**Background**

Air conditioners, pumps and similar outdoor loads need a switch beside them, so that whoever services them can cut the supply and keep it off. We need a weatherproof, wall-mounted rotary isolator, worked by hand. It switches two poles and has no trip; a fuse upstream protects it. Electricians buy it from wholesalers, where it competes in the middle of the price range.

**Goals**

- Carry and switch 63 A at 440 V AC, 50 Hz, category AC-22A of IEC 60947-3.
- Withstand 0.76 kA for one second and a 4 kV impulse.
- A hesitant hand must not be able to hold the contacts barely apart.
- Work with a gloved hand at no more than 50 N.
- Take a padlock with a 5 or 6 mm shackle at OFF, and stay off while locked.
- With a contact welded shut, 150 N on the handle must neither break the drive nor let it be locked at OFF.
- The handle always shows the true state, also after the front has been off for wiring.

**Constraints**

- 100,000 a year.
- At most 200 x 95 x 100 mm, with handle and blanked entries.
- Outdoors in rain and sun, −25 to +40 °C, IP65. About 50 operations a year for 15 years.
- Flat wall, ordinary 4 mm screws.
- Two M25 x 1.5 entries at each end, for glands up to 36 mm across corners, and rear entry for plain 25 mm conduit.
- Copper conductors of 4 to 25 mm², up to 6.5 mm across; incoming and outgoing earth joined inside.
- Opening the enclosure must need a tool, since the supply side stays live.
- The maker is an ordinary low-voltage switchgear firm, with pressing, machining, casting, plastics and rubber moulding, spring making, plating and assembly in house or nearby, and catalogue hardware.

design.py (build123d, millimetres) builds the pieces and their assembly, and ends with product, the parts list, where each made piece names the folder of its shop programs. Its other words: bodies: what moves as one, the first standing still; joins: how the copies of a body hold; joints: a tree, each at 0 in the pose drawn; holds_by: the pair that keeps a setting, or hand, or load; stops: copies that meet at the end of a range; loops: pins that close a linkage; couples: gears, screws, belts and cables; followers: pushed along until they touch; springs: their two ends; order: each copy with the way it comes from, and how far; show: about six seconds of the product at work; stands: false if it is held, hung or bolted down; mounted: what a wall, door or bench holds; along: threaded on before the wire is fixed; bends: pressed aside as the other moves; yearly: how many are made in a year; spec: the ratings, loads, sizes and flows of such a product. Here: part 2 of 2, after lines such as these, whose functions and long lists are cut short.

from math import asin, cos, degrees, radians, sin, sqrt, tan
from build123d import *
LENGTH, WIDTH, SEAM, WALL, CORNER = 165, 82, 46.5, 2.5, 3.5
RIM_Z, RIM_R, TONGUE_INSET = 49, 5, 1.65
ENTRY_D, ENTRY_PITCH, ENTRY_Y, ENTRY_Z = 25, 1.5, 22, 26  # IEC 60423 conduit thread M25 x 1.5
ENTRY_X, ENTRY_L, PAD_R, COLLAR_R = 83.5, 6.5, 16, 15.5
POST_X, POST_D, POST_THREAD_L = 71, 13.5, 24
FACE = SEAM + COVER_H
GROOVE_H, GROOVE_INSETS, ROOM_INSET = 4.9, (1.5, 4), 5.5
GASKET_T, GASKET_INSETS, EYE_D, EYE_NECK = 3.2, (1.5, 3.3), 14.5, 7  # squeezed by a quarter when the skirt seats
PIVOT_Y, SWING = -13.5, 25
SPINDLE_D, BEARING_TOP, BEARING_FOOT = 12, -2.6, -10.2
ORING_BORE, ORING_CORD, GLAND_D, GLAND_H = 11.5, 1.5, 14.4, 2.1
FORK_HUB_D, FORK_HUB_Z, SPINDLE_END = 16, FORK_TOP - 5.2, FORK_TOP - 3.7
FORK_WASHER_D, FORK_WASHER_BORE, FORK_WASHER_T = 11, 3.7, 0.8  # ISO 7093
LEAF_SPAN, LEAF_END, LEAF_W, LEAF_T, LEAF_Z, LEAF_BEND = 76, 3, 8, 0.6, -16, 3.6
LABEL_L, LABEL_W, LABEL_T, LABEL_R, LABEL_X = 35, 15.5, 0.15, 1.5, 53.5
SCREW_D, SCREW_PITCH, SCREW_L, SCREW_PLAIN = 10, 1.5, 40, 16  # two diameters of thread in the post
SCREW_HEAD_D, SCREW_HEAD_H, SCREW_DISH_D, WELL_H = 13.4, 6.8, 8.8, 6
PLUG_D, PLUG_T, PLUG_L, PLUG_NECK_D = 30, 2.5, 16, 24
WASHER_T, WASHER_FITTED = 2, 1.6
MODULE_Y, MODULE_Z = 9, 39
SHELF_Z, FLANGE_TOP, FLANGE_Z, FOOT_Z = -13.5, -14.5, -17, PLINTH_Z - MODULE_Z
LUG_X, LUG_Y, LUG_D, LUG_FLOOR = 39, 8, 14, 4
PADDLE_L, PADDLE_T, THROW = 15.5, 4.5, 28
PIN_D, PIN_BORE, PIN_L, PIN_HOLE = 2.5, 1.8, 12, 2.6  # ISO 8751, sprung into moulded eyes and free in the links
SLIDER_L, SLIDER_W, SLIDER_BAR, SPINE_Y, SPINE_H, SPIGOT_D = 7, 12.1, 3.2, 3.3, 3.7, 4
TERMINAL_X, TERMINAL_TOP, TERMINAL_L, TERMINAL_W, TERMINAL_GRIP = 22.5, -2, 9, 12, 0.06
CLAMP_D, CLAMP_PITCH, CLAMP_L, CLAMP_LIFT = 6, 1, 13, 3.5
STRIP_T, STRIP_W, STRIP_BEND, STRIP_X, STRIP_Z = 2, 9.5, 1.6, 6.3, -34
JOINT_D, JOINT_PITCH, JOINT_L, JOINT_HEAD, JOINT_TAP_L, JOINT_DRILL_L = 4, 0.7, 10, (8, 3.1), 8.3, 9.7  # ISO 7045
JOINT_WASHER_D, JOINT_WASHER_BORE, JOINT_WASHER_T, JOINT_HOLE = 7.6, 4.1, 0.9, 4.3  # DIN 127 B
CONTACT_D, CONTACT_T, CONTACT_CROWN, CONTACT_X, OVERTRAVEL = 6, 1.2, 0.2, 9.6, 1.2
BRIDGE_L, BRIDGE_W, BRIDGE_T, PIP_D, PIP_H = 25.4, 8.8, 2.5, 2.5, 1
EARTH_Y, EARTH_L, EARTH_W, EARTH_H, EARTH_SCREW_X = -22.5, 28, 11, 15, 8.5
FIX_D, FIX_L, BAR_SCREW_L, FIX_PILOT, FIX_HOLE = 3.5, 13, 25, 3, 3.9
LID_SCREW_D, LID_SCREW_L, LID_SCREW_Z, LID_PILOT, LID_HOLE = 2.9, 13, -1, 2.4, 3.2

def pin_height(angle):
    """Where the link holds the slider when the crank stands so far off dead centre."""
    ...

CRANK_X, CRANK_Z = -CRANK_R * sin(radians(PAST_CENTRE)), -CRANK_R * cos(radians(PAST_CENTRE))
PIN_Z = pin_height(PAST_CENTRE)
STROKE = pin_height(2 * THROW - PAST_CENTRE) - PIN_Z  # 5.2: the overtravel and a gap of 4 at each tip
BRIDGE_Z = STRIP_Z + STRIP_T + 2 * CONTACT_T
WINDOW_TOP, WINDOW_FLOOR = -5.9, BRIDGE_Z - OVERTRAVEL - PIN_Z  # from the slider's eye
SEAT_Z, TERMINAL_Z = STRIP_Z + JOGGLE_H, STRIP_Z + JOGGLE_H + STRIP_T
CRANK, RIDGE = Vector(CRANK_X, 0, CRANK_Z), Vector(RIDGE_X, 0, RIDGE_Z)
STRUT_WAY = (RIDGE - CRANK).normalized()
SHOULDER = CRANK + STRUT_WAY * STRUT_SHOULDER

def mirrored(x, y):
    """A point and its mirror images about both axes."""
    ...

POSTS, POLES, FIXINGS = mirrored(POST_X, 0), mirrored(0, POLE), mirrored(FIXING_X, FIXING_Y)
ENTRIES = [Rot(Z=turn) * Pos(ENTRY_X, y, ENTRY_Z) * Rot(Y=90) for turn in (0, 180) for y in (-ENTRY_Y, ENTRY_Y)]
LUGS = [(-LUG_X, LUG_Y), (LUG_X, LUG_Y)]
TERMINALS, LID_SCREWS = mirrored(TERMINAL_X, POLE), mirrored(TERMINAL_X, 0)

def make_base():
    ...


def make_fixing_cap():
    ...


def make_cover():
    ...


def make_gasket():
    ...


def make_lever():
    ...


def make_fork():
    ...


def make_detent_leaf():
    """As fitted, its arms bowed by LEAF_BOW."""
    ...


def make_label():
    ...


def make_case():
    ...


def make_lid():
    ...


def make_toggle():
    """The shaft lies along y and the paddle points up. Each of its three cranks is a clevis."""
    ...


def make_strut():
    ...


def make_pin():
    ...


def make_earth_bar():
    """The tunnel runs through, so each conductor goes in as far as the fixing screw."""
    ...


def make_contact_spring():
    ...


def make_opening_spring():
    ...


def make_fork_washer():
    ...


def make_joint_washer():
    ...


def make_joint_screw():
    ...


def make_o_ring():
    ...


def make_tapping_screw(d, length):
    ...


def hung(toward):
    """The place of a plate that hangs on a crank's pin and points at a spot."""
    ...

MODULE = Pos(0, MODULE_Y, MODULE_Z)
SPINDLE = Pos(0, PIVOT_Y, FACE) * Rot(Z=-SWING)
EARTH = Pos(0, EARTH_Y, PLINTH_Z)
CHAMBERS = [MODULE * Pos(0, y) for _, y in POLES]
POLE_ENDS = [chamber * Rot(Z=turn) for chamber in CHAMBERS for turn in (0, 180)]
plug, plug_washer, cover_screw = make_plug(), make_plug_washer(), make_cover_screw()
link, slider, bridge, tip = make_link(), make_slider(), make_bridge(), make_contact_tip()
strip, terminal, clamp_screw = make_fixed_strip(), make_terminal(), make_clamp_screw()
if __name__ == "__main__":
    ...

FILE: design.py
    contact_spring, pin, cap = make_contact_spring(), make_pin(), make_fixing_cap()
    joint_screw, joint_washer = make_joint_screw(), make_joint_washer()
    fixing_screw, lid_screw = make_tapping_screw(FIX_D, FIX_L), make_tapping_screw(LID_SCREW_D, LID_SCREW_L)
    crosswise = Rot(X=90) * Pos(Z=-PIN_L / 2)
    assembly = Compound(children=[
        Location() * make_base(),  # Base-1
        *[Pos(x, y, WALL) * cap for x, y in FIXINGS],  # Fixing cap
        Pos(Z=FACE) * make_cover(),  # Cover-1
        Pos(Z=SEAM + GROOVE_H - GASKET_T) * make_gasket(),  # Gasket-1
        Pos(LABEL_X, 0, FACE) * make_label(),  # Label-1
        *[Pos(x, y, FACE - WELL_H) * Rot(Z=slot) * cover_screw for (x, y), slot in zip(POSTS, (90, 50))],  # Cover screw
        *[entry * plug_washer for entry in ENTRIES],  # Plug washer
        *[entry * Pos(Z=WASHER_FITTED) * Rot(Z=100) * plug for entry in ENTRIES],  # Conduit plug
        SPINDLE * make_lever(),  # Lever-1
        SPINDLE * Pos(Z=BEARING_TOP - GLAND_H + ORING_CORD / 2) * make_o_ring(),  # O-ring-1
        SPINDLE * make_fork(),  # Fork-1
        Pos(0, PIVOT_Y, FACE + LEAF_Z) * make_detent_leaf(),  # Detent leaf-1
        SPINDLE * Pos(Z=FORK_HUB_Z - FORK_WASHER_T) * make_fork_washer(),  # Fork washer-1
        SPINDLE * Pos(Z=FORK_HUB_Z - FORK_WASHER_T) * Rot(X=180) * fixing_screw,  # Fixing screw-1
        *[MODULE * Pos(x, y, FOOT_Z + LUG_FLOOR) * fixing_screw for x, y in LUGS],  # Fixing screw
        MODULE * make_case(),  # Case-1
        MODULE * make_lid(),  # Lid-1
        *[MODULE * Pos(x, y, LID_SCREW_Z) * lid_screw for x, y in LID_SCREWS],  # Lid screw
        MODULE * Rot(Y=THROW) * make_toggle(),  # Toggle-1
        *[chamber * hung((0, 0, PIN_Z)) * link for chamber in CHAMBERS],  # Link
        MODULE * hung(RIDGE) * make_strut(),  # Strut-1
        *[chamber * Pos(CRANK) * crosswise * pin for chamber in CHAMBERS + [MODULE]],  # Pin
        *[chamber * Pos(Z=PIN_Z) * crosswise * pin for chamber in CHAMBERS],  # Pin
        *[chamber * Pos(Z=PIN_Z) * slider for chamber in CHAMBERS],  # Slider
        *[chamber * Pos(Z=BRIDGE_Z) * bridge for chamber in CHAMBERS],  # Bridge
        *[chamber * Pos(Z=BRIDGE_Z + BRIDGE_T) * contact_spring for chamber in CHAMBERS],  # Contact spring
        MODULE * Plane(RIDGE, z_dir=SHOULDER - RIDGE).location * make_opening_spring(),  # Opening spring-1
        *[end * Pos(Z=STRIP_Z + STRIP_T / 2) * strip for end in POLE_ENDS],  # Fixed strip
        *[end * Pos(CONTACT_X, 0, STRIP_Z + STRIP_T) * tip for end in POLE_ENDS],  # Contact tip
        *[end * Pos(CONTACT_X, 0, BRIDGE_Z) * Rot(X=180) * tip for end in POLE_ENDS],  # Contact tip
        *[end * Pos(TERMINAL_X, 0, TERMINAL_Z) * terminal for end in POLE_ENDS],  # Terminal
        *[end * Pos(TERMINAL_X, 0, SEAT_Z - JOINT_WASHER_T) * joint_washer for end in POLE_ENDS],  # Joint washer
        *[end * Pos(TERMINAL_X, 0, SEAT_Z - JOINT_WASHER_T) * Rot(X=180) * joint_screw for end in POLE_ENDS],  # Joint screw
        *[end * Pos(TERMINAL_X, 0, TERMINAL_TOP + CLAMP_LIFT) * clamp_screw for end in POLE_ENDS],  # Clamp screw
        EARTH * make_earth_bar(),  # Earth bar-1
        *[EARTH * Pos(x, y, EARTH_H + CLAMP_LIFT) * clamp_screw for x, y in mirrored(EARTH_SCREW_X, 0)],  # Clamp screw
        EARTH * Pos(Z=EARTH_H) * make_tapping_screw(FIX_D, BAR_SCREW_L),  # Bar screw-1
    ])

UP, DOWN, FRONT = [0, 0, 1], [0, 0, -1], [0, -1, 0]
GREY, BLACK = "#c6c6c1 plastic", "#1c1b24 plastic"


def thread(male, d, pitch, place, length):
    """A thread that runs down the z axis of its place."""
    return {"male": male, "d": d, "pitch": pitch, "from": list(place.position), "to": list((place * Pos(Z=-length)).position)}


ENTRY_THREADS = [thread(False, ENTRY_D, ENTRY_PITCH, entry, ENTRY_L) for entry in ENTRIES]
POST_THREADS = [thread(False, SCREW_D, SCREW_PITCH, Pos(x, y, RIM_Z), POST_THREAD_L) for x, y in POSTS]
PLUG_THREADS = [thread(True, ENTRY_D, ENTRY_PITCH, Pos(Z=-WASHER_FITTED), PLUG_L - WASHER_FITTED)]
SCREW_THREADS = [thread(True, SCREW_D, SCREW_PITCH, Pos(Z=-SCREW_PLAIN), SCREW_L - SCREW_PLAIN)]
CLAMP_THREADS = [thread(True, CLAMP_D, CLAMP_PITCH, Pos(Z=-CLAMP_PITCH), CLAMP_L - CLAMP_PITCH)]


def made(folder, material, finish, **more):
    return {"folder": folder, "material": material, "finish": finish, **more}


def put(way, travel, *copies):
    return {"put": list(copies), "from": way, "travel": travel}


def group(name, first, *steps):
    return {"group": name, "steps": [{"put": [first]}, *steps]}


def in_pole(n, z, x=0):
    return list((CHAMBERS[n - 1] * Pos(x, 0, z)).position)


def in_module(point):
    return list(MODULE.position + point)


BOTH, FOUR = (1, 2), (1, 2, 3, 4)
PLUG_ENDS = list(zip(FOUR, (1, 1, -1, -1)))
product = {
    "name": "Weatherproof rotary isolator switch, two poles, 63 A",
    "yearly": 100000,
    "pieces": {
        "Base": made("base", "PC V0", GREY, threads=ENTRY_THREADS + POST_THREADS),
        "Fixing cap": made("fixing_cap", "TPE", GREY),
        "Cover": made("cover", "PC V0", GREY),
        "Gasket": made("gasket", "silicone", "#cfd0dc rubber"),
        "Label": made("label", "polyester film", "#b4b4ba plastic"),
        "Cover screw": made("cover_screw", "PA6-GF30", GREY, threads=SCREW_THREADS),
        "Plug washer": made("plug_washer", "rubber EPDM", "black rubber"),
        "Conduit plug": made("plug", "PC V0", GREY, threads=PLUG_THREADS),
        "Lever": made("lever", "PC V0", GREY),
        "Fork": made("fork", "PA6-GF30 V0", BLACK),
        "Detent leaf": made("detent_leaf", "stainless spring steel 301", "stainless steel", flexible=True),
        "Case": made("case", "PA6-GF30 V0", BLACK),
        "Lid": made("lid", "PA6-GF30 V0", BLACK),
        "Toggle": made("toggle", "PBT-GF30 V0", BLACK),
        "Link": made("link", "stainless steel 304", "stainless steel"),
        "Strut": made("strut", "stainless steel 304", "stainless steel"),
        "Slider": made("slider", "PBT-GF30 V0", BLACK),
        "Bridge": made("bridge", "copper ETP", "copper"),
        "Fixed strip": made("fixed_strip", "copper ETP", "copper"),
        "Contact tip": made("contact_tip", "silver contact AgNi", "silver"),
        "Contact spring": made("contact_spring", "stainless steel 304", "stainless steel"),
        "Opening spring": made("opening_spring", "stainless steel 304", "stainless steel"),
        "Terminal": made("terminal", "brass C360", "brass"),
        "Earth bar": made("earth_bar", "brass C360", "brass"),
        "Clamp screw": made("clamp_screw", "brass C260", "brass", threads=CLAMP_THREADS),
        "O-ring": {"bought": f"ORING {ORING_BORE}x{ORING_CORD}"},
        "Fork washer": {"bought": "large or penny washer ISO7093 M3.5, 11 x 0.8, zinc steel",
                        "material": "mild steel", "finish": "zinc steel", "grams": 0.53},
        "Pin": {"bought": f"coiled spring pin ISO 8751 {PIN_D} x {PIN_L}, light duty",
                "material": "stainless spring steel", "finish": "stainless steel", "grams": 0.22},
        "Joint screw": {"bought": f"ISO7045 M{JOINT_D}x{JOINT_L}"},
        "Joint washer": {"bought": "spring lock washer M4, DIN 127 B, 4.1 x 7.6 x 0.9",
                         "material": "zinc steel", "finish": "zinc steel", "grams": 0.19},
        "Fixing screw": {"bought": f"TAPPING {FIX_D}x{FIX_L}"},
        "Bar screw": {"bought": f"TAPPING {FIX_D}x{BAR_SCREW_L}"},
        "Lid screw": {"bought": f"TAPPING {LID_SCREW_D}x{LID_SCREW_L}"},
    },
    "bodies": {
        "box": ["Base-1"],
        "lever": ["Lever-1", "Fork-1", "Fork washer-1", "Fixing screw-1"],
        "toggle": ["Toggle-1", "Pin-1", "Pin-2", "Pin-3"],
        "strut": ["Strut-1"],
        **{f"link {n}": [f"Link-{n}"] for n in BOTH},
        **{f"slider {n}": [f"Slider-{n}", f"Pin-{n + 3}"] for n in BOTH},
        **{f"bridge {n}": [f"Bridge-{n}", f"Contact tip-{2 * n + 3}", f"Contact tip-{2 * n + 4}"] for n in BOTH},
    },
    "joins": [
        ["Label-1", "Cover-1", "glue"],  # self-adhesive
        ["Gasket-1", "Cover-1", "press"],
        *[[f"Fixing cap-{n}", "Base-1", "press"] for n in FOUR],
        *[[f"Terminal-{n}", "Case-1", "press"] for n in FOUR],
        *[[f"Pin-{n}", "Toggle-1", "press"] for n in (1, 2, 3)],  # the chambers' walls also keep the pins in
        *[[f"Pin-{n + 3}", f"Slider-{n}", "press"] for n in BOTH],
        # The tips are resistance brazed on a foil of silver-copper-phosphorus, in a nest that places them
        *[[f"Contact tip-{n}", f"Fixed strip-{n}", "solder"] for n in FOUR],
        *[[f"Contact tip-{n + 4}", f"Bridge-{(n + 1) // 2}", "solder"] for n in FOUR],
    ],
    "joints": [
        # O-ring, spindle, leaf, journals and pins are fitted with silicone grease
        {"name": "lever", "type": "hinge", "on": "box", "moves": "lever", "at": [0, PIVOT_Y, FACE + BEARING_FOOT],
         "axis": UP, "range": [0, 2 * SWING], "holds_by": ["Detent leaf-1", "Fork-1"]},
        # Crank and link pass dead centre, so the springs press the middle crank on a rib in both positions
        {"name": "toggle", "type": "hinge", "on": "box", "moves": "toggle", "at": [0, MODULE_Y, MODULE_Z],
         "axis": FRONT, "range": [0, 2 * THROW], "holds_by": ["Toggle-1", "Case-1"]},
        *[{"name": f"link {n}", "type": "hinge", "on": "toggle", "moves": f"link {n}", "at": in_pole(n, CRANK_Z, CRANK_X),
           "axis": FRONT} for n in BOTH],
        {"name": "strut", "type": "hinge", "on": "toggle", "moves": "strut", "at": in_module(CRANK), "axis": FRONT},
        *[{"name": f"slider {n}", "type": "slide", "on": "box", "moves": f"slider {n}", "at": in_pole(n, PIN_Z),
           "axis": UP, "range": [pin_height(0) - PIN_Z, STROKE]} for n in BOTH],
        *[{"name": f"bridge {n}", "type": "slide", "on": f"slider {n}", "moves": f"bridge {n}", "at": in_pole(n, BRIDGE_Z),
           "axis": UP, "range": [-OVERTRAVEL, PIN_Z - pin_height(0)]} for n in BOTH],
    ],
    "stops": [
        *[{"joint": "lever", "at": at, "between": ["Lever-1", "Cover-1"]} for at in (0, 2 * SWING)],
        *[{"joint": "toggle", "at": at, "between": ["Toggle-1", "Case-1"]} for at in (0, 2 * THROW)],
        *[{"joint": f"bridge {n}", "at": -OVERTRAVEL, "between": [f"Bridge-{n}", f"Slider-{n}"]} for n in BOTH],
    ],
    "loops": [
        *[{"between": [f"link {n}", f"slider {n}"], "at": in_pole(n, PIN_Z), "axis": FRONT} for n in BOTH],
        {"between": ["strut", "box"], "type": "slot", "at": in_module(RIDGE), "axis": FRONT, "along": list(-STRUT_WAY)},
    ],
    "bends": [["Detent leaf-1", "Fork-1"]],
    "couples": [{"follows": "toggle", "drive": "lever", "ratio": THROW / SWING, "between": ["Toggle-1", "Fork-1"]}],
    "followers": [{"joint": f"bridge {n}", "between": [f"Contact tip-{2 * n + 4}", f"Contact tip-{2 * n}"], "toward": -1}
                  for n in BOTH],
    "springs": [
        {"copy": "Opening spring-1", "from": ["box", in_module(RIDGE)], "to": ["strut", in_module(SHOULDER)]},
        *[{"copy": f"Contact spring-{n}", "from": [f"bridge {n}", in_pole(n, BRIDGE_Z + BRIDGE_T)],
           "to": [f"slider {n}", in_pole(n, PIN_Z + WINDOW_TOP)]} for n in BOTH],
    ],
    "order": [
        *[group(f"terminal {n}", f"Fixed strip-{n}", put(UP, 30, f"Contact tip-{n}"), put(UP, 20, f"Terminal-{n}"),
                put(DOWN, 15, f"Joint washer-{n}"), put(DOWN, 15, f"Joint screw-{n}"), put(UP, 15, f"Clamp screw-{n}"))
          for n in FOUR],
        *[group(f"bridge {n}", f"Bridge-{n}", put(DOWN, 5, f"Contact tip-{2 * n + 3}", f"Contact tip-{2 * n + 4}")) for n in BOTH],
        # The contact spring is squeezed and tipped over its two pips
        *[group(f"slider {n}", f"Slider-{n}", {"put": [f"@bridge {n}"], "path": [[0, 0, SPINE_H - OVERTRAVEL + 0.3], [20, 0, 0]]},
                put([1, 0, 0], 20, f"Contact spring-{n}"), put(UP, 15, f"Link-{n}"), put(FRONT, 15, f"Pin-{n + 3}")) for n in BOTH],
        # The drive is pinned together on the bench and lowered into the open case; the lid follows, screwed from above
        group("drive", "Toggle-1", put(DOWN, 10, "Strut-1"), put(FRONT, 30, "Pin-3"),
              put(DOWN, 10, "@slider 1"), put(FRONT, 15, "Pin-1"), put(DOWN, 10, "@slider 2"), put([0, 1, 0], 15, "Pin-2"),
              put(list(STRUT_WAY), 25, "Opening spring-1")),
        group("module", "Case-1", put(UP, 40, *[f"@terminal {n}" for n in FOUR]), put(UP, 40, "@drive"),
              put(UP, 40, "Lid-1"), put(UP, 30, "Lid screw-1", "Lid screw-2")),
        group("lever", "Lever-1", put(DOWN, 20, "O-ring-1")),
        *[group(f"plug {n}", f"Conduit plug-{n}", put([-end, 0, 0], 20, f"Plug washer-{n}")) for n, end in PLUG_ENDS],
        group("cover", "Cover-1", put(UP, 30, "@lever"), put(DOWN, 30, "Detent leaf-1"), put(DOWN, 30, "Fork-1"),
              put(DOWN, 30, "Fork washer-1"), put(DOWN, 30, "Fixing screw-1"), put(DOWN, 15, "Gasket-1"), put(UP, 20, "Label-1")),
        {"put": ["Base-1"]},
        put(UP, 60, "@module"),
        put(UP, 60, "Fixing screw-2", "Fixing screw-3"),
        put(UP, 60, "Earth bar-1", *[f"Fixing cap-{n}" for n in FOUR]),
        put(UP, 60, "Bar screw-1", "Clamp screw-5", "Clamp screw-6"),
        *[put([end, 0, 0], 25, f"@plug {n}") for n, end in PLUG_ENDS],
        put(UP, 30, "@cover"),
        put(UP, 55, "Cover screw-1", "Cover screw-2"),
    ],
    "show": [{"move": {"lever": angle}, "seconds": 1.5} for angle in (2 * SWING, 0, 2 * SWING, 0)],
    "stands": False,
    "mounted": ["Base-1"],
    "spec": {"volts": 440, "amps": 63, "hz": 50, "ka": 0.76, "bil_kv": 4, "watts_lost": 6, "ip": 65,
             "work": [{"drive": "lever", "by": "hand", "out": "slider 1", "travel": 5, "newtons": 104}],
             "loads": [{"joint": "lever", "newtons": 150}],
             "mates": [["Base-1", "M25x1.5", [ENTRY_X, ENTRY_Y, ENTRY_Z], [1, 0, 0]], ["Conduit plug-1", "gland M25"]]},
}
